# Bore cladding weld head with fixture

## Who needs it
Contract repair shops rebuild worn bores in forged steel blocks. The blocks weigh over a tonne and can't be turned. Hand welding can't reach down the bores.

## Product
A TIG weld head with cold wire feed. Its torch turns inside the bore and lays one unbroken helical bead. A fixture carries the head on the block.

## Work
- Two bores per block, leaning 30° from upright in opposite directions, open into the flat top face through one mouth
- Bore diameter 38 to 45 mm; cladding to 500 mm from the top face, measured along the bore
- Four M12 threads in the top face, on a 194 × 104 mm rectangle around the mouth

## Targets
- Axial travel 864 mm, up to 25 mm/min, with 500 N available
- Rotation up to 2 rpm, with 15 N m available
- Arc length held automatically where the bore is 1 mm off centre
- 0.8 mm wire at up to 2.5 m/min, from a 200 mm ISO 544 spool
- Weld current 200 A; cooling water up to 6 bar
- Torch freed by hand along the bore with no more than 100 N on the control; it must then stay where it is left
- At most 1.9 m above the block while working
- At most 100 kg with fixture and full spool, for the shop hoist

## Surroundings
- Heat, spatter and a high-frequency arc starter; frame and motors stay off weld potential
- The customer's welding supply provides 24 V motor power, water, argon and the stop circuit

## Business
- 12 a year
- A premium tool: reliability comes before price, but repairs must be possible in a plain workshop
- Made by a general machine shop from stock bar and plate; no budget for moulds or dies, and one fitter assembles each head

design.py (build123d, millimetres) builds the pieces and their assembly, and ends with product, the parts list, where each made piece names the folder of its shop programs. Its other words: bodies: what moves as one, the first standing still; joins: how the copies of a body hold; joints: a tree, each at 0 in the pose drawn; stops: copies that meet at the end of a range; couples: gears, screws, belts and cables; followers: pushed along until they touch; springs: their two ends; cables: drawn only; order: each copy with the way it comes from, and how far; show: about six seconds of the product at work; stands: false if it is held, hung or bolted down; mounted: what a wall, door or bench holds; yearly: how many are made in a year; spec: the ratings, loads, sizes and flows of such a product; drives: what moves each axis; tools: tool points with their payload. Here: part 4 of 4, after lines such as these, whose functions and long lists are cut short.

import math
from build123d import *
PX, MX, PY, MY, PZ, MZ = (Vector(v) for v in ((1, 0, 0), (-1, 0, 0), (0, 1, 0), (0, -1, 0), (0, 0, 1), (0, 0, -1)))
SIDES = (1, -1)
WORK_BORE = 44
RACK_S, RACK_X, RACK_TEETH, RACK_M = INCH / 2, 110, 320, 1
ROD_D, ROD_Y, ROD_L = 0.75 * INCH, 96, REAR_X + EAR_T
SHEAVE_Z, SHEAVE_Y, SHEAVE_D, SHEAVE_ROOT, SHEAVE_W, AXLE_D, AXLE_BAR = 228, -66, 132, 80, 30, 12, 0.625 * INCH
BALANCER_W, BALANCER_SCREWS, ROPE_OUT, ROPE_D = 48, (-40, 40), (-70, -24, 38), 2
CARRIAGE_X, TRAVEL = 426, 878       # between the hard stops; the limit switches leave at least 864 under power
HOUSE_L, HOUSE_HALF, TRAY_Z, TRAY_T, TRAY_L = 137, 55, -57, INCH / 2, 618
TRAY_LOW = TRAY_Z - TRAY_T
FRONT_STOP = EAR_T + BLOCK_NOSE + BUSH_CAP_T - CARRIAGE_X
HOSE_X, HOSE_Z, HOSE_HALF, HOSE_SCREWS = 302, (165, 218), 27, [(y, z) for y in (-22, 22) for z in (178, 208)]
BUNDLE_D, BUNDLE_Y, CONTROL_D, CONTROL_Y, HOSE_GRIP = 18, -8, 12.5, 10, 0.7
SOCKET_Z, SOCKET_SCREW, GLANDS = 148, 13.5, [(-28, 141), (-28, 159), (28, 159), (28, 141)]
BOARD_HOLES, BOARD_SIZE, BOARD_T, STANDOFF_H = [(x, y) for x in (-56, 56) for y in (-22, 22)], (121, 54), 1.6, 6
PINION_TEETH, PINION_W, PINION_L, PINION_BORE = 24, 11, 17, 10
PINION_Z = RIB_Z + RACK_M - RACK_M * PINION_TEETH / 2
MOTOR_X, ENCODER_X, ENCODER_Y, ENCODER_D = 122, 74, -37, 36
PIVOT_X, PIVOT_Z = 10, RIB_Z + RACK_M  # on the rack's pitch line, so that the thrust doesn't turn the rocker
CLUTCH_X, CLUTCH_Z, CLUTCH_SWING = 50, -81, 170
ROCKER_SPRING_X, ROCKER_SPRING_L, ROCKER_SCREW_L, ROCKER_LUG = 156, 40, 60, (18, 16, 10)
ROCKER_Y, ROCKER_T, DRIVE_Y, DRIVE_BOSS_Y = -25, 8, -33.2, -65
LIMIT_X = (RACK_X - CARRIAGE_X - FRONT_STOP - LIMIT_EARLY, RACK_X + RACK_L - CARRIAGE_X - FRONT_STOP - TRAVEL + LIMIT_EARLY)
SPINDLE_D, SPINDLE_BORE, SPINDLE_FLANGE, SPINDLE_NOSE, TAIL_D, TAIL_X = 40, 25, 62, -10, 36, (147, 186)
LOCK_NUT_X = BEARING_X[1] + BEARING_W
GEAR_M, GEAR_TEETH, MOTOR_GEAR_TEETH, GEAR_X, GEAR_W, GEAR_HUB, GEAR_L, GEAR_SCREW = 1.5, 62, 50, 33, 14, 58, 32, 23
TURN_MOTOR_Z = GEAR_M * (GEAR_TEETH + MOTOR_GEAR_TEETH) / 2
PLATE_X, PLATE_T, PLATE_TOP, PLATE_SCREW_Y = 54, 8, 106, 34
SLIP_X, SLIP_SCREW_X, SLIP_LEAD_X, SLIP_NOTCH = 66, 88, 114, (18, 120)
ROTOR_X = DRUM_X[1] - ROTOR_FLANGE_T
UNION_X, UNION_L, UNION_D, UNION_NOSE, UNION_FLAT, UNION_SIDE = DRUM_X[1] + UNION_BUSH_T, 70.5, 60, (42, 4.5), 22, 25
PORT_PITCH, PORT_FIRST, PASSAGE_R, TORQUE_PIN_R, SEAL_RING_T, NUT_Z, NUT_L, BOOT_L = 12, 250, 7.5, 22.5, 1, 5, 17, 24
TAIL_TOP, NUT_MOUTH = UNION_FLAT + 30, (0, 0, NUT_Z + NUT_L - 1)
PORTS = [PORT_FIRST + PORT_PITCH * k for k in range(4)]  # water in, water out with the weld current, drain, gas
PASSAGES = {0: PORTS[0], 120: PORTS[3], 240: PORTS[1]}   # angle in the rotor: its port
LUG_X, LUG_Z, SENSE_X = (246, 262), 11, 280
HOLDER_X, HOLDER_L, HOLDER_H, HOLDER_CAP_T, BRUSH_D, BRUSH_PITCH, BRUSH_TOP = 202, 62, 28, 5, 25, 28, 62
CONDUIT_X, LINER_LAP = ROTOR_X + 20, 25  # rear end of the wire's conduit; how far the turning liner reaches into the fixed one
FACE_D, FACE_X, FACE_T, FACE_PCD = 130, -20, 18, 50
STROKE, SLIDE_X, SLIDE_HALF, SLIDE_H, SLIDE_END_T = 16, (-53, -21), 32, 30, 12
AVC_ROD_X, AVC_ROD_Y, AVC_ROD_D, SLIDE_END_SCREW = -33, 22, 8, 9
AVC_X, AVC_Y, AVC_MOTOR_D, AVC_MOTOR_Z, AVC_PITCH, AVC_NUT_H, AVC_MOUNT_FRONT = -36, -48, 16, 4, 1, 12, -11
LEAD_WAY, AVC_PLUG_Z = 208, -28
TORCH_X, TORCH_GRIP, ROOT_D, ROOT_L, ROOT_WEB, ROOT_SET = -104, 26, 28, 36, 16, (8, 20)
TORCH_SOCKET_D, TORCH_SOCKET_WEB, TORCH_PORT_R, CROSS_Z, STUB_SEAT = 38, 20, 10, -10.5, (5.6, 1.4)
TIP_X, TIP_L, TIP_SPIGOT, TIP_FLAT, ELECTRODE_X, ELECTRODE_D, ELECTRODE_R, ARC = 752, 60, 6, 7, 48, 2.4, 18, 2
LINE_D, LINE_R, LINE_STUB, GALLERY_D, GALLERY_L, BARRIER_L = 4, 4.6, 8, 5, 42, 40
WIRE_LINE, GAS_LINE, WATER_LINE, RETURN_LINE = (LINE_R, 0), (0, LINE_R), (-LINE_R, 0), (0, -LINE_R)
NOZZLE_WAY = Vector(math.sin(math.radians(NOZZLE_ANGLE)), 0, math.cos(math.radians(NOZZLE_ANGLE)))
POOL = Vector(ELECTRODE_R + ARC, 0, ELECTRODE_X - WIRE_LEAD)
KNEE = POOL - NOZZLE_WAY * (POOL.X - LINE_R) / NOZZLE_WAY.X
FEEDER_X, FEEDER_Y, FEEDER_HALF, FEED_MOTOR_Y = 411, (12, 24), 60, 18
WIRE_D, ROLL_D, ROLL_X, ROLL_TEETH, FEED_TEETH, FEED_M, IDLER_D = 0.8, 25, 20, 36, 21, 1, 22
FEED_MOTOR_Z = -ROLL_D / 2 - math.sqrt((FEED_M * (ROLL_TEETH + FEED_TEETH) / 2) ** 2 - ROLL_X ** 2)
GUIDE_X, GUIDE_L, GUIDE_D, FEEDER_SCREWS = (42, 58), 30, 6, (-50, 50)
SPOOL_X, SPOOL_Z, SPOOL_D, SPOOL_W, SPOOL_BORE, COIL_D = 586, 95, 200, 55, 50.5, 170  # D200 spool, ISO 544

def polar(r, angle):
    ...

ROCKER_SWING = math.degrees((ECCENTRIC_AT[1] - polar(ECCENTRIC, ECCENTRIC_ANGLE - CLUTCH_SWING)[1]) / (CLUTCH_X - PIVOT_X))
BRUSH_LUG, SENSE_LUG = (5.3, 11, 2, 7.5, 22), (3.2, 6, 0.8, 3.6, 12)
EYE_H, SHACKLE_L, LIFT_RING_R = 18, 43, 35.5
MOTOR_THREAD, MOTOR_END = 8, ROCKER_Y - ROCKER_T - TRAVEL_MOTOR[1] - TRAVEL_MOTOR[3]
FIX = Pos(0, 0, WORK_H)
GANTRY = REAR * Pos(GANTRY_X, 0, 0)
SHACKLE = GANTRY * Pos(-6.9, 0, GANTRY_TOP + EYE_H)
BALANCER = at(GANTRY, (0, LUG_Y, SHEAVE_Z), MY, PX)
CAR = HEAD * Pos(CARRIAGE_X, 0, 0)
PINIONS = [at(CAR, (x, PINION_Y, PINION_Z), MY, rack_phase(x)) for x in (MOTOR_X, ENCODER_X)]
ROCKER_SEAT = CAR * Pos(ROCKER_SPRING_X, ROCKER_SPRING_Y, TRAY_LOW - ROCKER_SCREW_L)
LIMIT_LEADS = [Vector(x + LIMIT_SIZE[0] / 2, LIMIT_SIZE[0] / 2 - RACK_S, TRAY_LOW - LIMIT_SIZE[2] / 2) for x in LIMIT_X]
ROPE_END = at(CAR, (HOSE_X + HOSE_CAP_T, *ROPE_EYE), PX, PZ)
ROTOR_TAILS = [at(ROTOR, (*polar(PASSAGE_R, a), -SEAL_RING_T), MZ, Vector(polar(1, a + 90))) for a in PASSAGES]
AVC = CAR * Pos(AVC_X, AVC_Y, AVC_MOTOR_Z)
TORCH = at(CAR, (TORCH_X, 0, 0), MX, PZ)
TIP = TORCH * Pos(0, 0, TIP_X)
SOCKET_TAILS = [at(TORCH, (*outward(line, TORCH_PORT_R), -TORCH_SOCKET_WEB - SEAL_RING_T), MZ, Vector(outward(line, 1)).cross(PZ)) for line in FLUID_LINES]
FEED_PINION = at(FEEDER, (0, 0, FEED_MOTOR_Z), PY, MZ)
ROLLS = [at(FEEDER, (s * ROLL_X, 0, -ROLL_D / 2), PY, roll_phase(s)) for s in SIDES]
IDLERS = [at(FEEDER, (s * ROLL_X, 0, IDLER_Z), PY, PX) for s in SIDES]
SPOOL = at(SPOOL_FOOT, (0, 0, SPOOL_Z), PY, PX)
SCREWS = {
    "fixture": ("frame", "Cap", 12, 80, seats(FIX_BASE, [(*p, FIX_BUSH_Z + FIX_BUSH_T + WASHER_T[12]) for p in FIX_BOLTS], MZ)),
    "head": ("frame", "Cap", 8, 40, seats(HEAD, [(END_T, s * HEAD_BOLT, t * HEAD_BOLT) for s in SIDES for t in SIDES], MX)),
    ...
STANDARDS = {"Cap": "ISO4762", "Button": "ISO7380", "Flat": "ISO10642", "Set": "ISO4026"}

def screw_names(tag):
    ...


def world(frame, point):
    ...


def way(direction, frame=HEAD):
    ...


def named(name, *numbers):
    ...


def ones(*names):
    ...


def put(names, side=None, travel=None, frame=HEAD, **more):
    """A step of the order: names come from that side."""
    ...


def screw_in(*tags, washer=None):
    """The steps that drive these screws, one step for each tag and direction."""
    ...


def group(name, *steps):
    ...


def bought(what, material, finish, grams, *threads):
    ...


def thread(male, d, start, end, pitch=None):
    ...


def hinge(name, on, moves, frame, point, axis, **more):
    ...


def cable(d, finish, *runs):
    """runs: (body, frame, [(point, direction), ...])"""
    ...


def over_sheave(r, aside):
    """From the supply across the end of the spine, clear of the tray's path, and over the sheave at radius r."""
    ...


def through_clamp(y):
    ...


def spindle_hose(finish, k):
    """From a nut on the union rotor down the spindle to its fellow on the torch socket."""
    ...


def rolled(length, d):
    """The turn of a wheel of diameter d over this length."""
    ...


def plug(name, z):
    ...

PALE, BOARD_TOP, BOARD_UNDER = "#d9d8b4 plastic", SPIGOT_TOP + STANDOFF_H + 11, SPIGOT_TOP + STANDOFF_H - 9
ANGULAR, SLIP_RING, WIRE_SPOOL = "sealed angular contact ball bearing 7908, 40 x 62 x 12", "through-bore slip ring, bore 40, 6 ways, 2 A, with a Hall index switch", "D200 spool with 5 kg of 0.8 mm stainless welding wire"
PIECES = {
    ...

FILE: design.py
    "Shear pin": bought("grooved shear pin 2.5 x 18, 2.56 over its ridges, 207 MPa in shear", "aluminium 6061-T6", "aluminium", 0.24),
    "Balancer": bought("spring balancer, adjustable 150 to 250 N, 1 m of 2 mm wire rope with hook, locks if its spring breaks", "steel", "black paint", 2400,
                       *[thread(False, 6, (0, y, 0), (0, y, 15)) for y in BALANCER_SCREWS]),
    "Lock lever": bought("adjustable clamping lever M5 x 25, lever 45 mm, zinc", "zinc die casting", "black paint", 38, thread(True, 5, 0, -25)),
    "Limit switch": bought("flat inductive proximity switch 18 x 30 x 10, flush, range 5 mm on all metals (factor 1), 24 V PNP, with lead", "ABS", "#c8a028 plastic", 12),
    "Hub bush": bought("flanged bush 16 x 18 x 12, PA6 with solid lubricant", "PA6", "grey plastic", 1.2),
    "Current brush": bought("copper-graphite brush 25 round, 100 A, with 16 mm2 pigtail", "copper graphite", "#5a3a2c plastic", 85),
    "Brush lug": bought("bare ring terminal 16 mm2, M5", "copper, tinned", "tin", 4.5), "Sense lug": bought("bare ring terminal 1.5 mm2, M3", "copper, tinned", "tin", 0.5),
    "Union O-ring": {"bought": "ORING 25x2", "material": "rubber FKM"}, "Stub O-ring": {"bought": "ORING 4x1", "material": "rubber FKM"},
    "Sealing ring": bought("flat sealing ring 6 x 9 x 1, copper, for M6", "copper", "copper", 0.3),
    **{name: bought("torch hose nipple M6 to M6 with cone seat, brass, 250 A", "brass", "brass", 4, thread(True, 6, 0, -7), thread(True, 6, 4, NUT_Z + 6)) for name in ("Rotor hose tail", "Socket hose tail")},
    "Hose nut": bought("torch hose end: union nut M6 with cone and crimped ferrule, brass, 250 A", "brass", "brass", 6, thread(False, 6, 0, 6)),
    "Hose boot": bought("rubber boot 6.75 x 10.5 x 24 for a 7 mm torch hose", "rubber EPDM", "black rubber", 1.4),
    "Union hose tail": bought("torch hose nipple M6, hose 6 mm, brass, 250 A", "brass", "brass", 9, thread(True, 6, 0, -7)),
    "Liner fitting": bought("push-in fitting M6, 4 mm tube, straight", "brass", "brass", 8, thread(True, 6, 0, -12.5)),
    "Purge coupling": bought("gas quick coupling M10, bore 5", "brass", "chrome", 50, thread(True, 10, 0, -10)),
    "Cable gland": bought("cable gland M10 x 1.5, cable 3 to 5 mm", "PA6", "black plastic", 3, thread(True, 10, 0, -6)),
    "Motor plug": bought("circular bayonet plug, keyed, 6 ways, 5 A", "aluminium", "chrome", 18),
    "Slide motor plug": bought("micro plug, keyed, 6 ways, 1 mm pitch, 1 A", "PA6", "white plastic", 0.1),
    "Control socket": bought("circular flange receptacle, keyed, 26 ways, 7.5 A", "aluminium", "zinc steel", 35),
    "Control plug": bought("circular bayonet plug, keyed, 26 ways, 7.5 A, with cable clamp", "aluminium", "aluminium", 70),
    "Board standoff": bought("hexagon standoff M3 x 6, male and female", "brass", "brass", 1.1, thread(True, 3, 0, -6), thread(False, 3, STANDOFF_H, 1)),
    "Depth stop post": bought("hexagon standoff M5 x 20, male and female", "steel", "blackened steel", 8, thread(True, 5, 0, -8), thread(False, 5, 20, 6)),
    "Depth stop screw": bought("knurled thumb screw M5 x 20, head 12", "stainless steel", "stainless steel", 10, thread(True, 5, 0, -20)),
    "Roll shoulder screw": bought("shoulder screw 8 x 16, M6", "steel", "blackened steel", 14, thread(True, 6, -16, -27)),
    "Rocker screw": bought("shoulder screw 8 x 60, M6", "steel", "blackened steel", 31, thread(True, 6, -ROCKER_SCREW_L, -ROCKER_SCREW_L - 11)),
    "Gantry eye": bought("eye bolt DIN580 M8, 140 kg, black", "forged steel C15E", "blackened steel", 47, thread(True, 8, 0, -13)),
    "Carriage eye": bought("eye bolt DIN580 M8, 140 kg, stainless A2", "stainless steel", "stainless steel", 47, thread(True, 8, 0, -13)),
    "Rope eye": bought("eye screw M6 x 10, 75 kg, black", "forged steel C15E", "blackened steel", 20, thread(True, 6, 0, -10)),
    "Shackle": bought("long D shackle 6 mm, 250 kg", "stainless steel", "stainless steel", 36, thread(False, 6, (-SHACKLE_L, -6.5, 0), (-SHACKLE_L, -13.5, 0))),
    "Shackle pin": bought("screw pin M6 of the shackle", "stainless steel", "stainless steel", 9, thread(True, 6, -19, -28)),
    "Lifting ring": bought("welded round ring 5 x 66, 150 kg", "stainless steel", "stainless steel", 35),
    "Gas cup": bought("alumina gas cup no. 5, short, M8", "ceramic", "#e6a0a8 plastic", 2.4, thread(True, 8, 0, -6)),
    "Wire nozzle": bought("alumina wire guide 4 x 22, bore 1.2, for a 2.4 liner", "ceramic", "white plastic", 0.8),
    "Heat barrier": bought("alumina tube 22 x 19.4 x 40, bore ground", "ceramic", "white plastic", 13),
    "Sleeve band": bought("crimp ring 22 x 23.2 x 5", "stainless steel", "stainless steel", 1.7),
    "Slide rod": bought("precision shaft 8 h6 x 100, hardened and ground", "hardened shaft steel", "ground steel", 39),
    "Electrode": bought("tungsten electrode 2.4 mm, ground", "tungsten", "steel", 2.2),
    "Spool": bought(WIRE_SPOOL, "PS", "#1b2430 plastic", 290), "Wire coil": bought(WIRE_SPOOL, "stainless steel", "stainless steel", 5000),
    "Idler shim": bought("shim ring 8 x 11 x 1", "steel", "steel", 0.3),
    "Brake washer": bought("large washer ISO 7093 M8 x 24, A2", "stainless steel", "stainless steel", 6),
    "Large washer M6": bought("large washer ISO 7093 M6 x 18, A2", "stainless steel", "stainless steel", 2.8),
    "Spring washer M5": bought("spring lock washer M5, DIN 127 B, 5.1 x 9.2 x 1.2", "stainless steel", "stainless steel", 0.4),
    **{name: {"bought": size} for name, size in {"Dowel 6x20": "ISO2338 6x20", "Lever stop pin": "ISO2338 4x12", "Clutch washer": "DIN137 M10"}.items()},
    **{name: {"bought": size, "finish": "stainless steel"} for name, size in {"Depth stop nut": "ISO4035 M5", "Tension nut": "DIN466 M4", "Brake nut": "ISO7040 M8",
                                                                              "Washer M4": "ISO7089 M4", "Washer M6": "ISO7089 M6", "Washer M8": "ISO7089 M8", "Washer M12": "ISO7089 M12"}.items()},
    **{f"{kind} screw M{d}x{length}": {"bought": f"{STANDARDS[kind]} M{d}x{length}", "finish": "stainless steel"} for _, kind, d, length, _ in SCREWS.values()},
}
PIECES["Spindle"]["threads"] = [thread(True, SPINDLE_D, LOCK_NUT_X - 1, TAIL_X[0], 1.5)]
PIECES["Slide lead screw"]["threads"] = [thread(True, 6, 2, 36, AVC_PITCH)]

PAIR, THREE, FOUR = (1, 2), (1, 2, 3), (1, 2, 3, 4)
BODIES = {
    "frame": [],
    "carriage": ones("Tray", "Main housing", "Middle housing", "Top housing", "Motor cap", "Motor plate", "Near steady plate", "Far steady plate", "Hose arm", "Hose clamp", "Hose clamp cap",
                     "Rod lock", "Rack saddle", "Carriage eye", "Depth stop post", "Depth stop nut", "Depth stop screw", "Filter board", "Control socket", "Control plug", "Drive block", "Pivot pin", "Clutch washer",
                     "Travel encoder", "Rotation motor", "Slip ring stator", "Union body", "Union support", "Liner fitting", "Brush housing", "Brush holder", "Brush cap", "Sense lug",
                     "Lock lever", "Saddle shim", "Rope eye", "Rocker spring", "Rocker screw", "Torque bush", "Feeder foot",
                     "Feeder body", "Feed motor", "Tension spring", "Tension nut", "Spool post", "Spool arm", "Spool axle", "Brake washer", "Brake spring", "Washer M8", "Brake nut", "Large washer M6")
    + [copy for name in ("Bush block", "Ball bushing", "Bush cap", "Board standoff", "Union hose tail", "Cable gland") for copy in named(name, *FOUR)]
    + [copy for name in ("Sleeve tube", "Steady ring", "Steady bush", "Lever stop pin", "Spindle bearing outer", "Current brush", "Brush spring", "Roll shoulder screw", "Feed lever", "Lever post",
                         "Idler pin", "Idler shim", "Idler inner", "Wire guide", "Washer M4", "Clutch bush", "Limit switch", "Union bush", "Drain tube", "Hose boot", "Brush lug",
                         "Spring washer M5", "Feeder bush") for copy in named(name, *PAIR)]
    + named("Dowel 6x20", 3, 4, 5) + named("Sealing ring", 7, 8, 9, 10) + named("Union O-ring", *FOUR, 5) + named("Washer M6", 9, 10, 11, 12),
    "spindle": ones("Spindle", "Spindle nut", "Spindle gear", "Slip ring rotor", "Insulating sleeve", "Current drum", "Union rotor", "Face plate", "Slide motor mount", "Slide motor", "Slide motor plug")
    + [copy for name in ("Rotor hose tail", "Hose nut", "Sealing ring") for copy in named(name, *THREE)] + named("Spindle bearing inner", *PAIR) + named("Slide end", *PAIR) + named("Slide rod", *PAIR),
    "torch": ones("Slide", "Slide nut", "Torch holder", "Torch root", "Torch conductor", "Water tube", "Return stub", "Torch sleeve", "Torch stiffener", "Heat barrier", "Torch head", "Wire nozzle",
                  "Gas cup", "Electrode", "Torch socket") + named("Feed tube", *PAIR) + named("Sleeve band", *PAIR) + named("Slide bush", *FOUR)
    + named("Socket hose tail", *THREE) + named("Stub O-ring", *THREE) + named("Hose nut", 4, 5, 6) + named("Sealing ring", 4, 5, 6),
    "lead screw": ones("Slide lead screw"),
    "motor gear": ones("Motor gear", "Rotation motor shaft"),
    "rocker": ones("Rocker", "Travel motor", "Motor plug") + ["Clutch bush-3"],
    "drive pinion": ones("Rack pinion", "Travel motor shaft", "Shear pin"),
    "encoder pinion": ["Rack pinion-2", "Travel encoder shaft-1", "Shear pin-2"],
    "clutch": ones("Clutch shaft", "Clutch lever"),
    "feed pinion": ones("Feed pinion", "Feed motor shaft"),
    "rear roll": ["Feed roll-1", "Sintered bush-1"], "front roll": ["Feed roll-2", "Sintered bush-2"],
    "rear idler": ["Idler outer-1"], "front idler": ["Idler outer-2"],
    "spool": ones("Spool", "Wire coil", "Spool hub", "Spool drive pin", "Spool collar") + named("Hub bush", *PAIR),
    "sheave": ones("Sheave"), "lifting ring": ones("Lifting ring"),
}
for tag, row in SCREWS.items():
    BODIES[row[0]] += screw_names(tag)

ORDER = [step for part in (
    put("Workpiece"), put("Insulating plate", PZ, 40, FIX),
    group("fixture", put("Fixture base"), put(named("Fixture post", *PAIR), PZ, 20, FIX), put("Fixture roof-1", PZ, 100, FIX), put("Fixture roof-2", PZ, 120, FIX), put("Purge coupling", PY, 20, FIX),
          put(named("Insulating bush", *FOUR), PZ, 170, FIX)),
    put("@fixture", PZ, 60, FIX), put(named("Washer M12", *FOUR), PZ, 150, FIX), screw_in("fixture"),
    group("weld head",
          put("Base plate"), put("Rib", PZ, 20), screw_in("rib"), put("Rack bar", PZ, 20), screw_in("rack bar"), put("Rack", MY, 20), screw_in("rack"),
          put("Rack end plate", MY, 10), screw_in("rack end"), put("Dowel 6x20-1", MX, 20), put("Dowel 6x20-2", PX, 20), put("Front plate", MX, 60), screw_in("front plate"),
          group("carriage",
                put("Tray"), put(named("Dowel 6x20", 3, 4), PZ, 20),
                group("drive block", put("Drive block"), put("Clutch bush-1", MY, 15), put("Clutch bush-2", PY, 15), put("Clutch shaft", PY, 50),
                      put("Clutch washer", MY, 15), put("Clutch lever", MY, 15), screw_in("clutch lever"), put(named("Lever stop pin", *PAIR), MY, 12),
                      put(ones("Travel encoder", "Travel encoder shaft"), MY, 65), screw_in("encoder"),
                      group("rocker", put("Rocker"), put("Clutch bush-3", PY, 12)), put("@rocker", PY, 30), put("Pivot pin", PY, 25), screw_in("pivot"),
                      put("Rack pinion-2", PY, 25), put("Shear pin-2", MY, 25, PINIONS[1])),
                put("@drive block", MZ, 20), screw_in("drive block"),
                # the front bearing is pressed on by its inner ring, with the spindle standing on its flange; the housing, warmed to 50 C, then takes the outer ring without force
                group("spindle", put("Spindle"), put(ones("Spindle bearing outer", "Spindle bearing inner"), PX, 190)),
                group("housing", put("Main housing"), put(["Spindle bearing outer-2", "Spindle bearing inner-2"], PX, 20),
                      put(ones("Slip ring rotor", "Slip ring stator"), PZ, 110), screw_in("slip stator"), put("Spindle gear", PZ, 120), put("@spindle", MX, 215), put("Spindle nut", PX, 75),
                      screw_in("spindle gear", "slip rotor"), group("drum", put("Insulating sleeve"), put("Current drum", PX, 35)), put("@drum", PX, 45), screw_in("sleeve"),
                      group("union rotor", put("Union rotor"), put(named("Sealing ring", *THREE), MX, 5), put(named("Rotor hose tail", *THREE), MX, 12), put(named("Hose nut", *THREE), MX, 12)),
                      put("@union rotor", PX, 40), screw_in("union rotor"),
                      group("rotation drive", put("Motor plate"), put(ones("Rotation motor", "Rotation motor shaft"), PX, 35), screw_in("turn motor"), put("Motor gear", MX, 25), screw_in("motor gear")),
                      put("@rotation drive", PZ, 30), screw_in("motor plate"), put("Middle housing", PZ, 65), screw_in("seam"), put("Motor cap", PX, 30), screw_in("motor cap"),
                      put("Brush housing", PX, 165), screw_in("brush housing"), put("Brush holder", PZ, 40), put(named("Current brush", *PAIR), PZ, 60), put(named("Brush spring", *PAIR), PZ, 20),
                      put("Brush cap", PZ, 10), screw_in("brush holder"),
                      group("union", put("Union body"), *[put(copy, in_place="opened") for copy in named("Union O-ring", *FOUR, 5)], put("Union bush-1", MX, 10), put("Union bush-2", PX, 10),
                            put(named("Drain tube", *PAIR), MZ, 10), put("Dowel 6x20-5", PX, 12), put(named("Sealing ring", 7, 8, 9, 10), PZ, 5), put(named("Union hose tail", *FOUR), PZ, 12),
                            put(named("Hose boot", *PAIR), PZ, 12)),
                      put("@union", PX, 78), put(named("Brush lug", *PAIR) + ones("Sense lug"), PY, 10), put(named("Spring washer M5", *PAIR), PY, 10), screw_in("lugs", "sense lug"),
                      put(named("Board standoff", *FOUR), PZ, 10), put("Filter board", PZ, 10), screw_in("board"), put("Top housing", PZ, 25), screw_in("top"),
                      put("Control socket", PX, 15), screw_in("socket", "earth"), put(named("Cable gland", *FOUR), PX, 10)),
                put("@housing", PZ, 20), screw_in("housing"),
                put(ones("Travel motor", "Travel motor shaft"), MY, 35), screw_in("travel motor"), put("Rack pinion-1", PY, 25), put("Shear pin-1", MY, 25, PINIONS[0]), put("Motor plug", MY, 15),
                put("Rocker spring", MZ, 45), put("Rocker screw", MZ, 80), put(named("Limit switch", *PAIR), MZ, 60), screw_in("limits"),
                group("union support", put("Union support"), put("Torque bush", MX, 15)), put("@union support", PX, 20), screw_in("union support"), put("Liner fitting", PX, 15),
                *[group(f"sleeve {k}", put(f"Sleeve tube-{k + 1}"), put(f"Bush block-{2 * k + 1}", MX, 10), put(f"Bush block-{2 * k + 2}", PX, 10),
                        put(f"Ball bushing-{2 * k + 1}", MX, 45), put(f"Ball bushing-{2 * k + 2}", PX, 45), put(f"Bush cap-{2 * k + 1}", MX, 10), put(f"Bush cap-{2 * k + 2}", PX, 10),
                        screw_in(f"bush caps {k}", f"bush locks {k}")) + put(f"@sleeve {k}", PY * s, 20) for k, s in enumerate(SIDES)],
                screw_in("bush blocks", "oil plugs", "lock plugs"),
                group("face plate", put("Face plate"), put(named("Slide end", *PAIR), MX, 10), screw_in("slide ends")),
                put("@face plate", MX, 15), screw_in("face plate"),
                group("slide", put("Slide"), put(named("Slide bush", 1, 2) + ones("Slide nut"), PZ, 28), put(named("Slide bush", 3, 4), MZ, 28)),
                put("@slide", MX, 40), put(named("Slide rod", *PAIR), PZ, 102), screw_in("slide rods", "slide bushes"),
                group("slide drive", put("Slide motor mount"), put(ones("Slide motor", "Slide lead screw"), MZ, 50), screw_in("slide motor"), put("Slide motor plug", PX, 8)), put("@slide drive", MZ, 70), screw_in("motor mount"),
                group("torch socket", put("Torch socket"), screw_in("socket plugs"), put(named("Sealing ring", 4, 5, 6), PX, 5), put(named("Socket hose tail", *THREE), PX, 12), put(named("Hose nut", 4, 5, 6), PX, 12)),
                group("torch holder", put("Torch holder"), put("@torch socket", MX, 75)), put("@torch holder", MX, 10), screw_in("torch holder"), put(named("Stub O-ring", *THREE), MX, 32),
                put("Depth stop post", MX, 12), put("Depth stop nut", MX, 5), put("Depth stop screw", MX, 15),
                group("feeder", put("Feeder body"), put(ones("Feed motor", "Feed motor shaft"), PY, 30), screw_in("feed motor"), put("Feed pinion", MY, 20), screw_in("feed pinion"),
                      *[group(f"roll {k}", put(f"Feed roll-{k}"), put(f"Sintered bush-{k}", MY, 16)) + put(f"@roll {k}", MY, 25) for k in PAIR], put(named("Roll shoulder screw", *PAIR), MY, 30),
                      put(named("Lever post", *PAIR), MY, 10),
                      *[group(f"lever {k}", put(f"Idler pin-{k}"), put([f"Idler outer-{k}", f"Idler inner-{k}"], MY, 20), put(f"Idler shim-{k}", MY, 14), put(f"Feed lever-{k}", MY, 12))
                        + put(f"@lever {k}", MY, 25) for k in PAIR],
                      put("Wire guide-1", PX, 30), put("Wire guide-2", MX, 30), put(named("Washer M4", *PAIR), MY, 5), screw_in("feed levers", "tension"), put("Tension spring", MX, 30), put("Tension nut", MX, 18)),
                put("Feeder foot", PZ, 20), put("@feeder", PZ, 20), put(named("Feeder bush", *PAIR), MZ, 20), screw_in("feeder"),
                *[group(f"steady {k}", put(f"Steady ring-{k + 1}"), put(f"Steady bush-{k + 1}", PX, 30), put(plate, MY * s, 10), screw_in(f"steady ring {k}"), *lock)
                  + put(f"@steady {k}", PY * s, 35) for k, s, plate, lock in (
                    (0, 1, "Near steady plate", [put("Rod lock", PY, 10), screw_in("lock feet"), put("Lock lever", PZ, 30)]), (1, -1, "Far steady plate", []))], screw_in("steadies"),
                put("Spool post", PZ, 10), screw_in("spool post"), put("Spool arm", MY, 10), put(named("Washer M6", 9, 10, 11, 12), PY, 5), screw_in("spool arm"),
                put("Spool axle", MY, 15), put("Large washer M6", PY, 5), screw_in("spool axle"),
                group("hub", put("Spool hub"), put("Spool drive pin", MY, 10), put("Hub bush-1", PY, 15), put("Hub bush-2", MY, 55)), put("@hub", MY, 90),
                put("Brake washer", MY, 43), put("Brake spring", MY, 41), put("Washer M8", MY, 18), put("Brake nut", MY, 16),
                put(ones("Spool", "Wire coil"), MY, 82), put("Spool collar", MY, 28), screw_in("spool collar"),
                put("Hose arm", PZ, 10), screw_in("hose arm"), put("Carriage eye", PZ, 16), put("Hose clamp", PX, 10), screw_in("hose clamp"), put("Control plug", PX, 18),
                put("Hose clamp cap", PX, 10), screw_in("clamp cap"), put("Rope eye", PX, 14)),
          put("@carriage", MY, 240), group("saddle", put("Rack saddle"), put("Saddle shim", PZ, 5)), put("@saddle", PY, 80), screw_in("saddle"), put("Rear plate", PX, 20), screw_in("rear plate"), put(named("Stop collar", *PAIR), MX, 10), put(named("Guide rod", *PAIR), PX, ROD_L + 5),
          put(named("Washer M6", *range(1, 9)), PZ, 5), screw_in("rod clamps", "collars"),
          put("Gantry arm-1", PZ, 45), put("Gantry arm-2", PZ, 45), screw_in("gantry feet"), put("Cross bar", PZ, 25),
          group("sheave", put("Sheave axle"), put("Sheave", MY, 60), put("Balancer", PY, 55)), put("@sheave", PX, 95), screw_in("gantry", "balancer"),
          put("Gantry eye", PZ, 16), put("Shackle", turn={"at": world(SHACKLE, (-10, 0, 0)), "axis": way(PZ), "angle": 90}, path=[way(MY * 12), way(PX * 4.4), way(PY * 70)]),
          put("Lifting ring", MX, 20), put("Shackle pin", PY, 32),
          group("torch",
                # each seam is open to the flame at its step: the tubes in the head, the conductor outside, the root at both its ends
                group("brazed torch", put("Torch head"), put(named("Feed tube", *PAIR) + ones("Water tube"), PX, 60), put("Torch conductor", PX, 790), put("Torch root", PX, 50), put("Return stub", PX, 25)),
                put("@brazed torch"), put("Torch sleeve", MX, 790), put("Torch stiffener", MX, 790), put("Sleeve band-1", MX, 580), put("Sleeve band-2", MX, 340),
                put("Heat barrier", MX, 100), put("Wire nozzle", NOZZLE_WAY, 20, TIP), screw_in("nozzle"),
                put("Electrode", PZ, 30), screw_in("electrode"), put("Gas cup", PZ, 14)),
          put("@torch", MX, 360), screw_in("torch")),
    put("@weld head", PX, 530), screw_in("head"),
) for step in part]

# Supply rails, all from the welding supply, whose stop button cuts the weld current, the four amplifiers and the brake's output:
#   weld     5 to 200 A, 10 to 20 V: water-cooled power hose, union body, a lug and pigtail to each brush, drum, union rotor, power hose in the spindle (a nut at each end),
#            torch socket, torch; back through the work lead
#   motors   +-24 V from four amplifiers, by the control cable, socket and filter board: travel 1.2 A (gland 2), rotation 1.5 A (inside), arc gap 0.4 A (slip ring), wire 0.9 A (gland 3)
#   brake    24 V, 0.2 A from an output of its own, on only while the travel amplifier is (gland 2)
#   sensors  5 V, 0.3 A: each motor's tachometer or encoder in its motor's cable, the travel encoder by gland 1, the slip ring's index switch, which is the rotation's home
#            24 V, 0.03 A: the two limit switches (gland 4); each bars the travel amplifier one way. The arc gap homes on its stop at reduced current.
#            A lead in the hose bundle senses the arc voltage at the union body.
#   earth    the control cable's screen, by the socket's shell and the board's screws to the frame and to each lead's screen; the gable is insulated from the work, the feed rolls from the tray and from their motor
CABLES = [
    cable(BUNDLE_D, "#26262b rubber", over_sheave((SHEAVE_ROOT + BUNDLE_D) / 2 + CONTROL_D, 0), ("carriage", CAR, through_clamp(BUNDLE_Y))),
    cable(CONTROL_D, "black rubber", over_sheave((SHEAVE_ROOT + CONTROL_D) / 2, 24), ("carriage", CAR, through_clamp(CONTROL_Y) + [((HOSE_X - 11, CONTROL_Y + 1, 138), (-1, 0, -1)), ((HOSE_X - 38, CONTROL_Y + 1, 127), MX), ((HOUSE_L + 52, 0, SOCKET_Z), MX)])),
    *[cable(7, finish, ("carriage", CAR, [((HOSE_X + dx, BUNDLE_Y + dy, HOSE_Z[0]), MZ), ((port, 0, TAIL_TOP + BOOT_L - 6), MZ), ((port, 0, TAIL_TOP), MZ)]))
      for finish, port, dx, dy in (("#e0b090 rubber", PORTS[0], -4, -3), ("#d9622b rubber", PORTS[1], 0, 4), ("white rubber", PORTS[3], 4, -3))],
    spindle_hose("blue rubber", 0), spindle_hose("black rubber", 1), spindle_hose("#d9622b rubber", 2),
    # the balancer's rope; its hook is not drawn
    cable(ROPE_D, "black plastic", ("frame", BALANCER, [(ROPE_OUT, MX)]), ("carriage", ROPE_END, [((0, 0, 0.75 * EYE_H + 13.5), MZ)])),
    # two PTFE liners keep the wire off all live metal: the thin one turns with the torch, inside the end of the fixed one
    cable(4, "white plastic", ("carriage", CAR, [((FEEDER_X - GUIDE_X[1] - 1, 0, 0), MX), ((CONDUIT_X + 2, 0, 0), MX)])),
    cable(2.4, "white plastic", ("spindle", CAR, [((CONDUIT_X + 2 + LINER_LAP, 0, 0), MX), ((ROTOR_X, 0, 0), MX)]), ("torch", TORCH, [((*WIRE_LINE, -TORCH_SOCKET_WEB), PZ)]),
          ("torch", TIP, [((*WIRE_LINE, KNEE.Z - 4), PZ), (KNEE + NOZZLE_WAY * 3, NOZZLE_WAY), (KNEE + NOZZLE_WAY * 9, NOZZLE_WAY)])),
    # the conduit, a pultruded glass-fibre tube 4 x 2.5, keeps liner and wire straight through the spindle; it is bonded into the union rotor, slides in the torch socket and bends with the arc gap
    cable(LINE_D, PALE, ("spindle", CAR, [((CONDUIT_X, 0, 0), MX), ((ROTOR_X, 0, 0), MX)]), ("torch", TORCH, [((*WIRE_LINE, z), PZ) for z in (-TORCH_SOCKET_WEB, -LINE_STUB - 1)])),
    # the wire, where it is not in a liner
    cable(WIRE_D, "stainless steel", ("carriage", CAR, [((SPOOL_X - 10, 0, SPOOL_Z - COIL_D / 2), (-1, 0, -0.1)), ((FEEDER_X + GUIDE_X[1] + 8, 0, 0), MX), ((FEEDER_X - GUIDE_X[1] - 5, 0, 0), MX)])),
    cable(WIRE_D, "stainless steel", ("torch", TIP, [(KNEE + NOZZLE_WAY * 9, NOZZLE_WAY), (POOL - NOZZLE_WAY * 6, NOZZLE_WAY)])),
    # the brushes' pigtails, each to its lug
    *[cable(5, "copper", ("carriage", CAR, [((x, 0, BRUSH_TOP + 5), PZ), ((x, 0, 84), PZ), ((x + 6, 15, 100), (0.4, 1, 0)), ((x + 16, 30, 84), (0.6, 0.1, -1)), ((lug - 12, 29, low), (1, 0, -0.4)),
                                            ((lug, UNION_SIDE + 3.8, LUG_Z + BRUSH_LUG[4] + 8), MZ), ((lug, UNION_SIDE + 3.8, LUG_Z + BRUSH_LUG[4] - 6), MZ)]))
      for x, lug, low in ((HOLDER_X - BRUSH_PITCH / 2, LUG_X[0], 57), (HOLDER_X + BRUSH_PITCH / 2, LUG_X[1], 64))],
    cable(2.5, "grey rubber", ("spindle", CAR, [((SLIP_X + 40, 0, -22.5), PX), ((SLIP_LEAD_X, 0, -15), PZ), ((SLIP_LEAD_X - 14, *polar(10, LEAD_WAY)), MX), ((FACE_X + 40, *polar(10, LEAD_WAY)), MX),
                                                ((FACE_X + 12, *polar(8, LEAD_WAY)), MX), *[((FACE_X + 2, *polar(r, LEAD_WAY)), (0, *polar(1, LEAD_WAY))) for r in (18, 41)],
                                                ((AVC_X + AVC_MOTOR_D / 2 + 3, AVC_Y, AVC_MOTOR_Z + AVC_PLUG_Z), MX)])),
    cable(2.5, "red rubber", ("carriage", CAR, [((HOSE_X, BUNDLE_Y + 6, HOSE_Z[0]), MZ), ((SENSE_X + 3, UNION_SIDE, 70), (-0.1, 0.1, -1)), ((SENSE_X, UNION_SIDE + 1.9, LUG_Z + SENSE_LUG[4] - 3), MZ)])),
    *[cable(6, "grey rubber", ("carriage", CAR, [((HOUSE_L - 4, y, SOCKET_Z), MX), ((HOUSE_L / 2, y, SOCKET_Z + 10), MX), (plug(name, BOARD_TOP), (-0.6, 0, -1))])) for name, y in (("control", 3.5), ("power", -3.5))],
    cable(3, "grey rubber", ("carriage", CAR, [(LIMIT_LEADS[0], PY), (LIMIT_LEADS[0] + PY * 36, PY), ((LIMIT_X[0] + 27, 50, TRAY_LOW - 3), PX), ((LIMIT_X[1] + 23, 52, TRAY_LOW - 7), (1, 0.3, 0))])),  # joins the rear switch's lead
    cable(4, "grey rubber", ("carriage", CAR, [((SLIP_SCREW_X, 26, 25), (0, 0.3, 1)), ((SLIP_SCREW_X, 33, 80), PZ), (plug("arc gap", BOARD_UNDER), PZ)])),
    cable(4, "grey rubber", ("carriage", CAR, [((HOUSE_L - 22, 0, TURN_MOTOR_Z + 18), PZ), (plug("rotation", BOARD_UNDER), PZ)])),
    *[cable(5, "grey rubber", ("carriage", CAR, [(plug(name, BOARD_TOP), (0.6, y / 40, (z - BOARD_TOP) / 20)), ((HOUSE_L - 3, y, z), PX), ((HOUSE_L + 18, y, z), PX), *points]), *more) for name, (y, z), points, more in (
        ("travel", GLANDS[1], [((245, -42, 95), MZ), ((225, -62, -40), MZ)], [("rocker", CAR, [((175, -150, -72), (-0.5, -1, -0.3)), ((MOTOR_X + 22, MOTOR_END - 54, PINION_Z + 10), (-1, 0, -0.4)), ((MOTOR_X, MOTOR_END - 30, PINION_Z), PY)])]),
        ("encoder", GLANDS[0], [((232, -42, 90), MZ), ((210, -60, -30), MZ), ((150, -72, -62), MX), ((100, -75, -72), (-1, 0, -0.4)), ((ENCODER_X + 8, -78, PINION_Z + 16), (-0.4, 0, -1))], []),
        ("wire", GLANDS[2], [((232, 44, 95), MZ), ((240, 44, -10), MZ), ((285, 48, -50), PX), ((360, 46, -46), PX), ((FEEDER_X - 18, 44, FEED_MOTOR_Z - 5), PX)], []),
        ("limits", GLANDS[3], [((215, 50, 85), MZ), ((214, 62, -45), MZ), ((LIMIT_X[1] + 26, 54, TRAY_LOW - 7), (-1, -0.7, -0.1)), (LIMIT_LEADS[1], MY)], []))],
]

TOUCH, FED = WORK_BORE / 2 - ELECTRODE_R, 300

product = {
    "name": "Bore cladding weld head",
    "yearly": 12,
    "pieces": PIECES,
    "bodies": BODIES,
    "joins": [
        *[[f"Fixture post-{k}", plate, "weld"] for k in PAIR for plate in ("Fixture base-1", f"Fixture roof-{k}")], ["Fixture roof-1", "Fixture roof-2", "weld"],
        *[[f"Guide rod-{k}", plate, "clamp"] for k in PAIR for plate in ones("Front plate", "Rear plate")],
        ["Dowel 6x20-1", "Base plate-1", "press"], ["Dowel 6x20-2", "Base plate-1", "press"], ["Dowel 6x20-3", "Tray-1", "press"], ["Dowel 6x20-4", "Tray-1", "press"],
        ["Shackle-1", "Gantry eye-1", "linked"],
        ["Control plug-1", "Control socket-1", "press"], ["Motor plug-1", "Travel motor-1", "press"],  # bayonet couplings
        ["Slide motor plug-1", "Slide motor-1", "press"], ["Dowel 6x20-5", "Union body-1", "press"], ["Torque bush-1", "Union support-1", "press"], ["Torque bush-1", "Dowel 6x20-5", "press"],
        *[[f"{a}-{k}", f"{b}-{k if both else 1}", "press"] for k in PAIR for a, b, both in (
            ("Steady bush", "Steady ring", True), ("Lever stop pin", "Drive block", False),
            ("Idler pin", "Feed lever", True), ("Idler inner", "Idler pin", True), ("Wire guide", "Feeder body", False), ("Hub bush", "Spool hub", False),
            ("Clutch bush", "Drive block", False), ("Shear pin", "Rack pinion", True), ("Union bush", "Union body", False), ("Hose boot", "Union hose tail", True), ("Sintered bush", "Feed roll", True))],
        ["Shear pin-1", "Travel motor shaft-1", "press"], ["Shear pin-2", "Travel encoder shaft-1", "press"],
        ["Slide nut-1", "Slide-1", "press"], ["Clutch bush-3", "Rocker-1", "press"], *[[copy, "Torch sleeve-1", "crimp"] for copy in named("Sleeve band", *PAIR)],
        ["Spool drive pin-1", "Spool hub-1", "press"], *[[f"Spindle bearing outer-{k}", "Main housing-1", "press"] for k in PAIR],
        *[[f"Spindle bearing inner-{k}", "Spindle-1", "press"] for k in PAIR],  # the rear ring is a push fit, so that the nut can preload the pair
        ["Current drum-1", "Insulating sleeve-1", "glue"], ["Torch socket-1", "Torch holder-1", "glue"], *[[copy, "Union body-1", "glue"] for copy in named("Drain tube", *PAIR)],  # epoxy
        # the torch is silver brazed with a flame, not soft soldered
        *[[copy, "Torch root-1", "solder"] for copy in named("Feed tube", *PAIR) + ones("Water tube", "Return stub", "Torch conductor")],
        *[[copy, "Torch head-1", "solder"] for copy in named("Feed tube", *PAIR) + ones("Torch conductor")],
        ["Torch sleeve-1", "Torch conductor-1", "glue"], ["Torch stiffener-1", "Torch sleeve-1", "glue"],
        ["Heat barrier-1", "Torch conductor-1", "glue"],  # ceramic cement
    ],
    "joints": [
        {"name": "travel", "type": "slide", "on": "frame", "moves": "carriage", "at": world(CAR, (0, ROD_Y, 0)), "axis": way(PX), "range": [FRONT_STOP, FRONT_STOP + TRAVEL]},
        hinge("rotation", "carriage", "spindle", CAR, (HOUSE_L / 2, 0, 0), PX),
        {"name": "arc gap", "type": "slide", "on": "spindle", "moves": "torch", "at": world(CAR, (AVC_ROD_X, AVC_ROD_Y, 0)), "axis": way(PZ), "range": [-STROKE / 2, STROKE / 2]},
        hinge("wire", "carriage", "front roll", ROLLS[1], (0, 0, 4), PY),
        hinge("lead screw", "spindle", "lead screw", AVC, (0, 0, -5), PZ),
        hinge("motor gear", "carriage", "motor gear", CAR, (PLATE_X + PLATE_T + 5, 0, TURN_MOTOR_Z), PX),
        hinge("clutch", "carriage", "clutch", CAR, (CLUTCH_X, -60, CLUTCH_Z), PY, range=[0, CLUTCH_SWING], holds_by=ones("Clutch washer", "Clutch lever")),
        hinge("rocker", "carriage", "rocker", CAR, (PIVOT_X, ROCKER_Y - ROCKER_T / 2, PIVOT_Z), PY, range=[0, ROCKER_SWING]),
        hinge("drive pinion", "rocker", "drive pinion", CAR, (MOTOR_X, -38, PINION_Z), PY),
        hinge("encoder pinion", "carriage", "encoder pinion", CAR, (ENCODER_X, -42, PINION_Z), PY),
        hinge("feed pinion", "carriage", "feed pinion", FEED_PINION, (0, 0, FEED_MOTOR_Y + 5), PY),
        hinge("rear roll", "carriage", "rear roll", ROLLS[0], (0, 0, 4), PY),
        hinge("rear idler", "carriage", "rear idler", IDLERS[0], (0, 0, 0), PY), hinge("front idler", "carriage", "front idler", IDLERS[1], (0, 0, 0), PY),
        hinge("spool", "carriage", "spool", SPOOL, (0, 0, 0), PY, holds_by=["Brake washer-1", "Hub bush-2"]),
        hinge("sheave", "frame", "sheave", GANTRY, (0, SHEAVE_Y, SHEAVE_Z), PY),
        hinge("lifting ring", "frame", "lifting ring", SHACKLE, (-SHACKLE_L, 0, 0), PY, slack=True),
    ],

    "stops": [{"joint": "travel", "at": FRONT_STOP, "between": ones("Bush cap", "Front plate")}, {"joint": "travel", "at": FRONT_STOP + TRAVEL, "between": ones("Steady bush", "Stop collar")},
              {"joint": "arc gap", "at": STROKE / 2, "between": ones("Slide", "Slide end")}, {"joint": "arc gap", "at": -STROKE / 2, "between": ["Slide-1", "Slide end-2"]},
              {"joint": "clutch", "at": 0, "between": ones("Clutch lever", "Lever stop pin")}, {"joint": "clutch", "at": CLUTCH_SWING, "between": ["Clutch lever-1", "Lever stop pin-2"]}],
    "followers": [{"joint": "rocker", "between": ["Clutch bush-3", "Clutch shaft-1"], "toward": -1}],
    "springs": [{"copy": "Rocker spring-1", "from": ["carriage", world(ROCKER_SEAT, (0, 0, 0))], "to": ["rocker", world(ROCKER_SEAT, (0, 0, ROCKER_SPRING_L))]}],
    "couples": [
        # the drive pinion follows the rack only while the clutch is shut
        *[{"follows": joint, "drive": "travel", "ratio": -360 / (math.pi * RACK_M * PINION_TEETH), "between": [f"Rack pinion-{k}", "Rack-1"]} for k, joint in zip(PAIR, ("drive pinion", "encoder pinion"))],
        {"follows": "motor gear", "drive": "rotation", "ratio": -GEAR_TEETH / MOTOR_GEAR_TEETH, "between": ones("Motor gear", "Spindle gear")},
        {"follows": "lead screw", "drive": "arc gap", "ratio": -360 / AVC_PITCH, "between": ones("Slide lead screw", "Slide nut")},
        {"follows": "feed pinion", "drive": "wire", "ratio": -ROLL_TEETH / FEED_TEETH, "between": ["Feed pinion-1", "Feed roll-2"]},
        {"follows": "rear roll", "drive": "feed pinion", "ratio": -FEED_TEETH / ROLL_TEETH, "between": ones("Feed roll", "Feed pinion")},
    ],
    "drives": [
        {"joint": "travel", "by": ones("Travel motor", "Travel motor shaft"), "rated": 500, "peak": 750, "speed": 25 / 60, "brake": True},
        {"joint": "rotation", "by": ones("Rotation motor", "Rotation motor shaft"), "rated": 15, "peak": 20, "speed": 12},
        {"joint": "arc gap", "by": ones("Slide motor", "Slide lead screw"), "rated": 100, "peak": 160, "speed": 4.5},
        {"joint": "wire", "by": ones("Feed motor", "Feed motor shaft"), "rated": 1.3, "peak": 2.5, "speed": 192},
    ],
    "tools": [{"on": "Electrode-1", "at": world(TIP, (ELECTRODE_R, 0, ELECTRODE_X)), "payload_kg": 0}, {"on": "Torch holder-1", "at": world(TORCH, (0, 0, TORCH_GRIP)), "payload_kg": 2}],
    "stands": False, "mounted": ones("Insulating plate") + screw_names("fixture"),  # bolted to the work
    "cables": CABLES,
    "order": ORDER,
    "show": [{"move": {"travel": 400, "sheave": rolled(400, SHEAVE_ROOT)}, "seconds": 1.1}, {"move": {"travel": -200, "sheave": rolled(-200, SHEAVE_ROOT)}, "seconds": 1.4},
             {"move": {"arc gap": TOUCH}, "seconds": 0.4}, {"move": {"arc gap": TOUCH - ARC}, "seconds": 0.2},
             {"move": {"travel": -188, "rotation": 1080, "wire": rolled(-FED, ROLL_D), "spool": rolled(FED, COIL_D), "rear idler": rolled(FED, IDLER_D), "front idler": rolled(FED, IDLER_D)},
              "seconds": 2.8, "steady": True},
             {"move": {"arc gap": 0, "travel": 0, "sheave": 0}, "seconds": 0.7}],
    "spec": {"grams": 73000, "volts": 24,
             "loads": [{"joint": "clutch", "newtons": 100}, {"joint": "rotation", "newton_metres": 15}, {"in": "Union body-1", "bar": 6},
                       *[{"on": eye, "newtons": 520, "way": way(PZ)} for eye in ones("Gantry eye", "Carriage eye")]],
             "flows": [
        *[{"of": medium, "bar": bar, "bore": 2.5, "in": world(CAR, (PASSAGES[angle], 0, TAIL_TOP - 1)), "out": world(tail, NUT_MOUTH)}
          for angle, tail, medium, bar in zip(PASSAGES, ROTOR_TAILS, ("water", "argon", "water"), (4, 2, 4))],
        {"of": "water", "bar": 4, "bore": 2.5, "in": world(SOCKET_TAILS[0], NUT_MOUTH), "out": world(SOCKET_TAILS[2], NUT_MOUTH)},
        {"of": "argon", "bar": 2, "bore": 1, "in": world(SOCKET_TAILS[1], NUT_MOUTH), "out": world(TIP, (TIP_FLAT + 5, 2.4, ELECTRODE_X))}]},
}
